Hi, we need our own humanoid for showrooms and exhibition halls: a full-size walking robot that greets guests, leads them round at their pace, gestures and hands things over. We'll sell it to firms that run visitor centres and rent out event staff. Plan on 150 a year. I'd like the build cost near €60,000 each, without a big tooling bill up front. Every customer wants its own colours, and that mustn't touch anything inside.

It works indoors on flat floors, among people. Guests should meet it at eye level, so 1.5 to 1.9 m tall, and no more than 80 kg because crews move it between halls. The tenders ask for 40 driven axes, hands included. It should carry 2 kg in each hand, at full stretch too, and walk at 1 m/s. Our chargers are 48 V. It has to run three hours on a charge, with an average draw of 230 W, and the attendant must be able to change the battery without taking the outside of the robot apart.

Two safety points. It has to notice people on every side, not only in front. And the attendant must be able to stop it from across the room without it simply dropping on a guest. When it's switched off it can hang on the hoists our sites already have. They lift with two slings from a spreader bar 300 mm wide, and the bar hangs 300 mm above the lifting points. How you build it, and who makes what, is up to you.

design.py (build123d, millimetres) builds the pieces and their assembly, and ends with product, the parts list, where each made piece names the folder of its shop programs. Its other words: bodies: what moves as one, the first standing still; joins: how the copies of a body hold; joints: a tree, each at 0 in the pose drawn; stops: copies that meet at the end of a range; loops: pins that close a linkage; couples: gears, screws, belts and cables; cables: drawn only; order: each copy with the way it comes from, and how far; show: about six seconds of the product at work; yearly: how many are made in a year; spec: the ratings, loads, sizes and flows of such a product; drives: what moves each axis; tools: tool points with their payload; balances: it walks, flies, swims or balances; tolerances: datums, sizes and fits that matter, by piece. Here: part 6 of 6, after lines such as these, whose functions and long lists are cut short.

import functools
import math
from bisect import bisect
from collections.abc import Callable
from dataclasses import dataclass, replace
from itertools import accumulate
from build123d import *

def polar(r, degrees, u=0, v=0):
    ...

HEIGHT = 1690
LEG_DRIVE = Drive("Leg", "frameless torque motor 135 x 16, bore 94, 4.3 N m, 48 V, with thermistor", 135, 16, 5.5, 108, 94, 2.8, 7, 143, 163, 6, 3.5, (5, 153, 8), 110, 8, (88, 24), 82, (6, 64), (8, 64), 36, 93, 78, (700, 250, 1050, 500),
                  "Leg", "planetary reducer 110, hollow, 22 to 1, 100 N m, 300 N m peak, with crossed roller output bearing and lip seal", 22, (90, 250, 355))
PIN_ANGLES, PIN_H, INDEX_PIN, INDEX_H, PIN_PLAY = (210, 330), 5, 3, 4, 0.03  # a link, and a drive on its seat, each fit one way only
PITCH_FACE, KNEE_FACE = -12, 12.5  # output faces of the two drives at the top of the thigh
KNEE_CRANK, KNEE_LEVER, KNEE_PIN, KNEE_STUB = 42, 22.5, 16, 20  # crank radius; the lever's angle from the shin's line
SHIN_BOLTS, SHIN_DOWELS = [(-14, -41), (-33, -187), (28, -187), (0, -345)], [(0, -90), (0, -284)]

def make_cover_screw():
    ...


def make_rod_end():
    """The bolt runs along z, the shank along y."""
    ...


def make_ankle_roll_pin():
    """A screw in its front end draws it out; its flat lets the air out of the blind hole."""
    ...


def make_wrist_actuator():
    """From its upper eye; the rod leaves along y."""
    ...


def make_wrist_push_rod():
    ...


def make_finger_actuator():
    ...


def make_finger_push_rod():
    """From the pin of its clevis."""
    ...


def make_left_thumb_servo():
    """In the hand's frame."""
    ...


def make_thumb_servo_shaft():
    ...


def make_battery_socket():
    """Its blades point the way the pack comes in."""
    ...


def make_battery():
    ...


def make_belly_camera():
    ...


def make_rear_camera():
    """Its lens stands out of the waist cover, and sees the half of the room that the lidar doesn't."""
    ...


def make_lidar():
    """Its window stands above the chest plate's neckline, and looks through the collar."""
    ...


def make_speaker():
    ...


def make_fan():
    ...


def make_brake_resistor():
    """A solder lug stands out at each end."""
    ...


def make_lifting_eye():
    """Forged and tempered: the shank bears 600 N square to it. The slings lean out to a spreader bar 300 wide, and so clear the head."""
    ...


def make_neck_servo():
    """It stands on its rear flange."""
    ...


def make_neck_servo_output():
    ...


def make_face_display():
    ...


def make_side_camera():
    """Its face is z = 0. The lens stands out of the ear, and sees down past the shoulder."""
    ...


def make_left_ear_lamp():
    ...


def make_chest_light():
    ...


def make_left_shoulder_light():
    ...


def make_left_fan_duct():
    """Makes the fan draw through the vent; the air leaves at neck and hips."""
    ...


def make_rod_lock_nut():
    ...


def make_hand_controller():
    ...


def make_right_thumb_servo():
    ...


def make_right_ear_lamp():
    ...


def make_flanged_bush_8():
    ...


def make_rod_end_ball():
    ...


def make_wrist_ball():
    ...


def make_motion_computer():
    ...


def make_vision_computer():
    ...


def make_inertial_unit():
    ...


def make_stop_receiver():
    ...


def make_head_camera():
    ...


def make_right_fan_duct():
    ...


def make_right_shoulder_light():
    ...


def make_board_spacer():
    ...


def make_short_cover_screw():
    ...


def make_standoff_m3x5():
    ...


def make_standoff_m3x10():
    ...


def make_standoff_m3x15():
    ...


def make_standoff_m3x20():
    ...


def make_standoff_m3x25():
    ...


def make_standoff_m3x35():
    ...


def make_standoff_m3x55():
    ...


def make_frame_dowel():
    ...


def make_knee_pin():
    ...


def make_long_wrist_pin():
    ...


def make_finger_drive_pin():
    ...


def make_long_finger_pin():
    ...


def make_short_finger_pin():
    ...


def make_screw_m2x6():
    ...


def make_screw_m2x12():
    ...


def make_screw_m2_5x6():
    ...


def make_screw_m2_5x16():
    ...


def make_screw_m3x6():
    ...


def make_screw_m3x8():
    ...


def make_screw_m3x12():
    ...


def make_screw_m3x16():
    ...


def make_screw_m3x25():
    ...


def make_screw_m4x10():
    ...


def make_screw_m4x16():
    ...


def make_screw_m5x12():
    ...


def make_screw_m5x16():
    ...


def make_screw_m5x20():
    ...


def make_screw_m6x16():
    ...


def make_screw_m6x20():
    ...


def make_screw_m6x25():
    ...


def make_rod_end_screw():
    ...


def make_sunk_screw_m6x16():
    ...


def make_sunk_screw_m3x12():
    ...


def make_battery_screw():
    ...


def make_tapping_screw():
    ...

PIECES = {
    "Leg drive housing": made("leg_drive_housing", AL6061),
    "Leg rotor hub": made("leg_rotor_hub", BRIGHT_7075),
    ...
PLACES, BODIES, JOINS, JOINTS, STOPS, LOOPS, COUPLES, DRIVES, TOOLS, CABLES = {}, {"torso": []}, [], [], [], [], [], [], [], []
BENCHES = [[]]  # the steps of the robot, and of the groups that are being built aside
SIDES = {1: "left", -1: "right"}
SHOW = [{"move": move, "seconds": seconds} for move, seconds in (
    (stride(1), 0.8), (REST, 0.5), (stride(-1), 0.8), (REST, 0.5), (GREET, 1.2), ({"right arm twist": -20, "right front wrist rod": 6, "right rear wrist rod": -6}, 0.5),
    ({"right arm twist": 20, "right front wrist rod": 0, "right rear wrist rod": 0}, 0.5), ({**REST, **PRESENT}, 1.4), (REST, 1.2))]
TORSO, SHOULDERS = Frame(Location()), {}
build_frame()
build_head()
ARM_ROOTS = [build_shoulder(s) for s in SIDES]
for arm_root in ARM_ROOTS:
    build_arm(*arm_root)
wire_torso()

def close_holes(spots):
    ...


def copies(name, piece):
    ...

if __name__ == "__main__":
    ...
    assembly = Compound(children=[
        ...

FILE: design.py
        *copies("Flanged bush 8", make_flanged_bush_8()),  # Flanged bush 8
        *copies("Rod end", make_rod_end()),  # Rod end
        *copies("Rod end ball", make_rod_end_ball()),  # Rod end ball
        *copies("Rod lock nut", make_rod_lock_nut()),  # Rod lock nut
        *copies("Wrist actuator", make_wrist_actuator()),  # Wrist actuator
        *copies("Wrist push rod", make_wrist_push_rod()),  # Wrist push rod
        *copies("Wrist ball", make_wrist_ball()),  # Wrist ball
        *copies("Finger actuator", make_finger_actuator()),  # Finger actuator
        *copies("Finger push rod", make_finger_push_rod()),  # Finger push rod
        *copies("Left thumb servo", make_left_thumb_servo()),  # Left thumb servo
        *copies("Right thumb servo", make_right_thumb_servo()),  # Right thumb servo
        *copies("Thumb servo shaft", make_thumb_servo_shaft()),  # Thumb servo shaft
        *copies("Hand controller", make_hand_controller()),  # Hand controller
        *copies("Neck servo", make_neck_servo()),  # Neck servo
        *copies("Neck servo output", make_neck_servo_output()),  # Neck servo output
        *copies("Battery", make_battery()),  # Battery
        *copies("Battery socket", make_battery_socket()),  # Battery socket
        *copies("Brake resistor", make_brake_resistor()),  # Brake resistor
        *copies("Motion computer", make_motion_computer()),  # Motion computer
        *copies("Vision computer", make_vision_computer()),  # Vision computer
        *copies("Inertial unit", make_inertial_unit()),  # Inertial unit
        *copies("Stop receiver", make_stop_receiver()),  # Stop receiver
        *copies("Head camera", make_head_camera()),  # Head camera
        *copies("Belly camera", make_belly_camera()),  # Belly camera
        *copies("Rear camera", make_rear_camera()),  # Rear camera
        *copies("Side camera", make_side_camera()),  # Side camera
        *copies("Lidar", make_lidar()),  # Lidar
        *copies("Face display", make_face_display()),  # Face display
        *copies("Speaker", make_speaker()),  # Speaker
        *copies("Fan", make_fan()),  # Fan
        *copies("Left fan duct", make_left_fan_duct()),  # Left fan duct
        *copies("Right fan duct", make_right_fan_duct()),  # Right fan duct
        *copies("Chest light", make_chest_light()),  # Chest light
        *copies("Left shoulder light", make_left_shoulder_light()),  # Left shoulder light
        *copies("Right shoulder light", make_right_shoulder_light()),  # Right shoulder light
        *copies("Left ear lamp", make_left_ear_lamp()),  # Left ear lamp
        *copies("Right ear lamp", make_right_ear_lamp()),  # Right ear lamp
        *copies("Lifting eye", make_lifting_eye()),  # Lifting eye
        *copies("Board spacer", make_board_spacer()),  # Board spacer
        *copies("Standoff M3x5, thread lock", make_standoff_m3x5()),  # Standoff M3x5, thread lock
        *copies("Standoff M3x10, thread lock", make_standoff_m3x10()),  # Standoff M3x10, thread lock
        *copies("Standoff M3x15, thread lock", make_standoff_m3x15()),  # Standoff M3x15, thread lock
        *copies("Standoff M3x20, thread lock", make_standoff_m3x20()),  # Standoff M3x20, thread lock
        *copies("Standoff M3x25, thread lock", make_standoff_m3x25()),  # Standoff M3x25, thread lock
        *copies("Standoff M3x35, thread lock", make_standoff_m3x35()),  # Standoff M3x35, thread lock
        *copies("Standoff M3x55, thread lock", make_standoff_m3x55()),  # Standoff M3x55, thread lock
        *copies("Frame dowel", make_frame_dowel()),  # Frame dowel
        *copies("Knee pin", make_knee_pin()),  # Knee pin
        *copies("Ankle roll pin", make_ankle_roll_pin()),  # Ankle roll pin
        *copies("Long wrist pin", make_long_wrist_pin()),  # Long wrist pin
        *copies("Finger drive pin", make_finger_drive_pin()),  # Finger drive pin
        *copies("Long finger pin", make_long_finger_pin()),  # Long finger pin
        *copies("Short finger pin", make_short_finger_pin()),  # Short finger pin
        *copies("Screw M2x6, thread lock", make_screw_m2x6()),  # Screw M2x6, thread lock
        *copies("Screw M2x12, thread lock", make_screw_m2x12()),  # Screw M2x12, thread lock
        *copies("Screw M2.5x6, thread lock", make_screw_m2_5x6()),  # Screw M2.5x6, thread lock
        *copies("Screw M2.5x16, thread lock", make_screw_m2_5x16()),  # Screw M2.5x16, thread lock
        *copies("Screw M3x6", make_screw_m3x6()),  # Screw M3x6
        *copies("Screw M3x8", make_screw_m3x8()),  # Screw M3x8
        *copies("Cover screw", make_cover_screw()),  # Cover screw
        *copies("Short cover screw", make_short_cover_screw()),  # Short cover screw
        *copies("Screw M3x12, thread lock", make_screw_m3x12()),  # Screw M3x12, thread lock
        *copies("Screw M3x16, thread lock", make_screw_m3x16()),  # Screw M3x16, thread lock
        *copies("Screw M3x25", make_screw_m3x25()),  # Screw M3x25
        *copies("Screw M4x10, thread lock", make_screw_m4x10()),  # Screw M4x10, thread lock
        *copies("Screw M4x16, thread lock", make_screw_m4x16()),  # Screw M4x16, thread lock
        *copies("Screw M5x12, thread lock", make_screw_m5x12()),  # Screw M5x12, thread lock
        *copies("Screw M5x16, thread lock", make_screw_m5x16()),  # Screw M5x16, thread lock
        *copies("Screw M5x20, thread lock", make_screw_m5x20()),  # Screw M5x20, thread lock
        *copies("Screw M6x16, thread lock", make_screw_m6x16()),  # Screw M6x16, thread lock
        *copies("Screw M6x20, thread lock", make_screw_m6x20()),  # Screw M6x20, thread lock
        *copies("Screw M6x25, thread lock", make_screw_m6x25()),  # Screw M6x25, thread lock
        *copies("Rod end screw, class 12.9, thread lock", make_rod_end_screw()),  # Rod end screw, class 12.9, thread lock
        *copies("Sunk screw M6x16, thread lock", make_sunk_screw_m6x16()),  # Sunk screw M6x16, thread lock
        *copies("Sunk screw M3x12, thread lock", make_sunk_screw_m3x12()),  # Sunk screw M3x12, thread lock
        *copies("Battery screw, nylon patch", make_battery_screw()),  # Battery screw, nylon patch
        *copies("Tapping screw", make_tapping_screw()),  # Tapping screw
    ])

product = {
    "name": "Full-size bipedal humanoid service robot",
    "yearly": 150,
    "pieces": PIECES,
    "bodies": BODIES,
    "joins": JOINS,  # "glue" is retaining compound between metals, and structural adhesive on plastics
    # The ranges are each axis's own. Hip roll, hip yaw, shoulder roll and thumb reach their ends only with the neighbouring links moved aside
    "joints": JOINTS,
    "stops": STOPS,
    "loops": LOOPS,
    "couples": COUPLES,
    "drives": DRIVES,
    "tools": TOOLS,
    "balances": True,
    # Rails: battery 48 V (54.6 V full), 60 A peak, by the blade socket, 10 mm2 and an XT90 to the power board; the motion computer keeps the drives' sum under that.
    #   Drive rail 48 V behind the board's two stop switches: 40 A fuse, XT60 and 4 mm2 for each leg; 15 A, XT30 and 1.25 mm2 for each arm; 3 A for the neck.
    #   Above 56.5 V a chopper on the board puts the brake resistor (570 W in pulses) across the drive rail.
    #   A watch on the resistor's own voltage trips both stop loops, and holds them so, after 0.7 s on end or at 40 W in the mean.
    #   Computer rail 48 V, 5 A fuse, never switched. The vision computer gives 12 V, 2 A and 5 V, 4 A.
    # Leg chain (48 V and CAN): board, hip roll, hip yaw, hip pitch, knee, each by a soldered tail of 4 mm2 with a Powerpole plug (45 A) on its far end.
    #   From a 20 A fuse on the knee's board each ankle drive has its own 1.25 mm2 and Micro-Fit+ plug (13 A), as the arm's drives have; CAN goes on by the upper to the lower one.
    # Arm chain: board, shoulder pitch, roll, arm twist, elbow, forearm twist, front and rear wrist actuator, hand controller (8 V, 3 A; plus, minus and serial bus to six finger drives).
    # Each rotary drive's motor, its thermistor and both its encoders are on its own driver board. No drive has a brake.
    #   Peak motor current: hip pitch and knee 35 A, hip roll and yaw 24 A, on the 36 A board; ankle 12 A, shoulder and elbow 7 A, twist 4.5 A, on the 14 A board.
    # Motion computer: CAN, the stop signal, the resistor's watch and both stop switches' state by the board; inertial unit; Ethernet to the vision computer.
    # Vision computer: lidar, both depth cameras, the rear fisheye camera, face display (which feeds the ear lamps, and both side cameras by its hub), speaker, fans, lights.
    # The stop button is the attendant's wireless one. Its receiver tells the motion computer to crouch, and after 1.5 s opens both switches of the drive rail by itself.
    "cables": CABLES,
    "order": BENCHES[0],
    "show": SHOW,
    "tolerances": {
        **{f"{SIDES[hand].title()} {which} shin": close_holes([hand * s * 5, y, z] for y, z in (SHIN_DOWELS[0], polar(KNEE_CRANK, 90 + KNEE_LEVER))) for hand in SIDES for s, which in ((-1, "inner"), (1, "outer"))},
        **{f"{SIDES[hand].title()} inner thigh": close_holes([hand * (PITCH_FACE + PIN_H / 2), y, z] for y, z in LEG_DRIVE.pin_spots) for hand in SIDES},
        "Knee crank": close_holes([x, y, PIN_H / 2] for x, y in LEG_DRIVE.pin_spots),
    },
    "spec": {"size": [None, None, HEIGHT], "grams": 70000, "volts": 48, "watts": 230, "run_hours": 3},
}
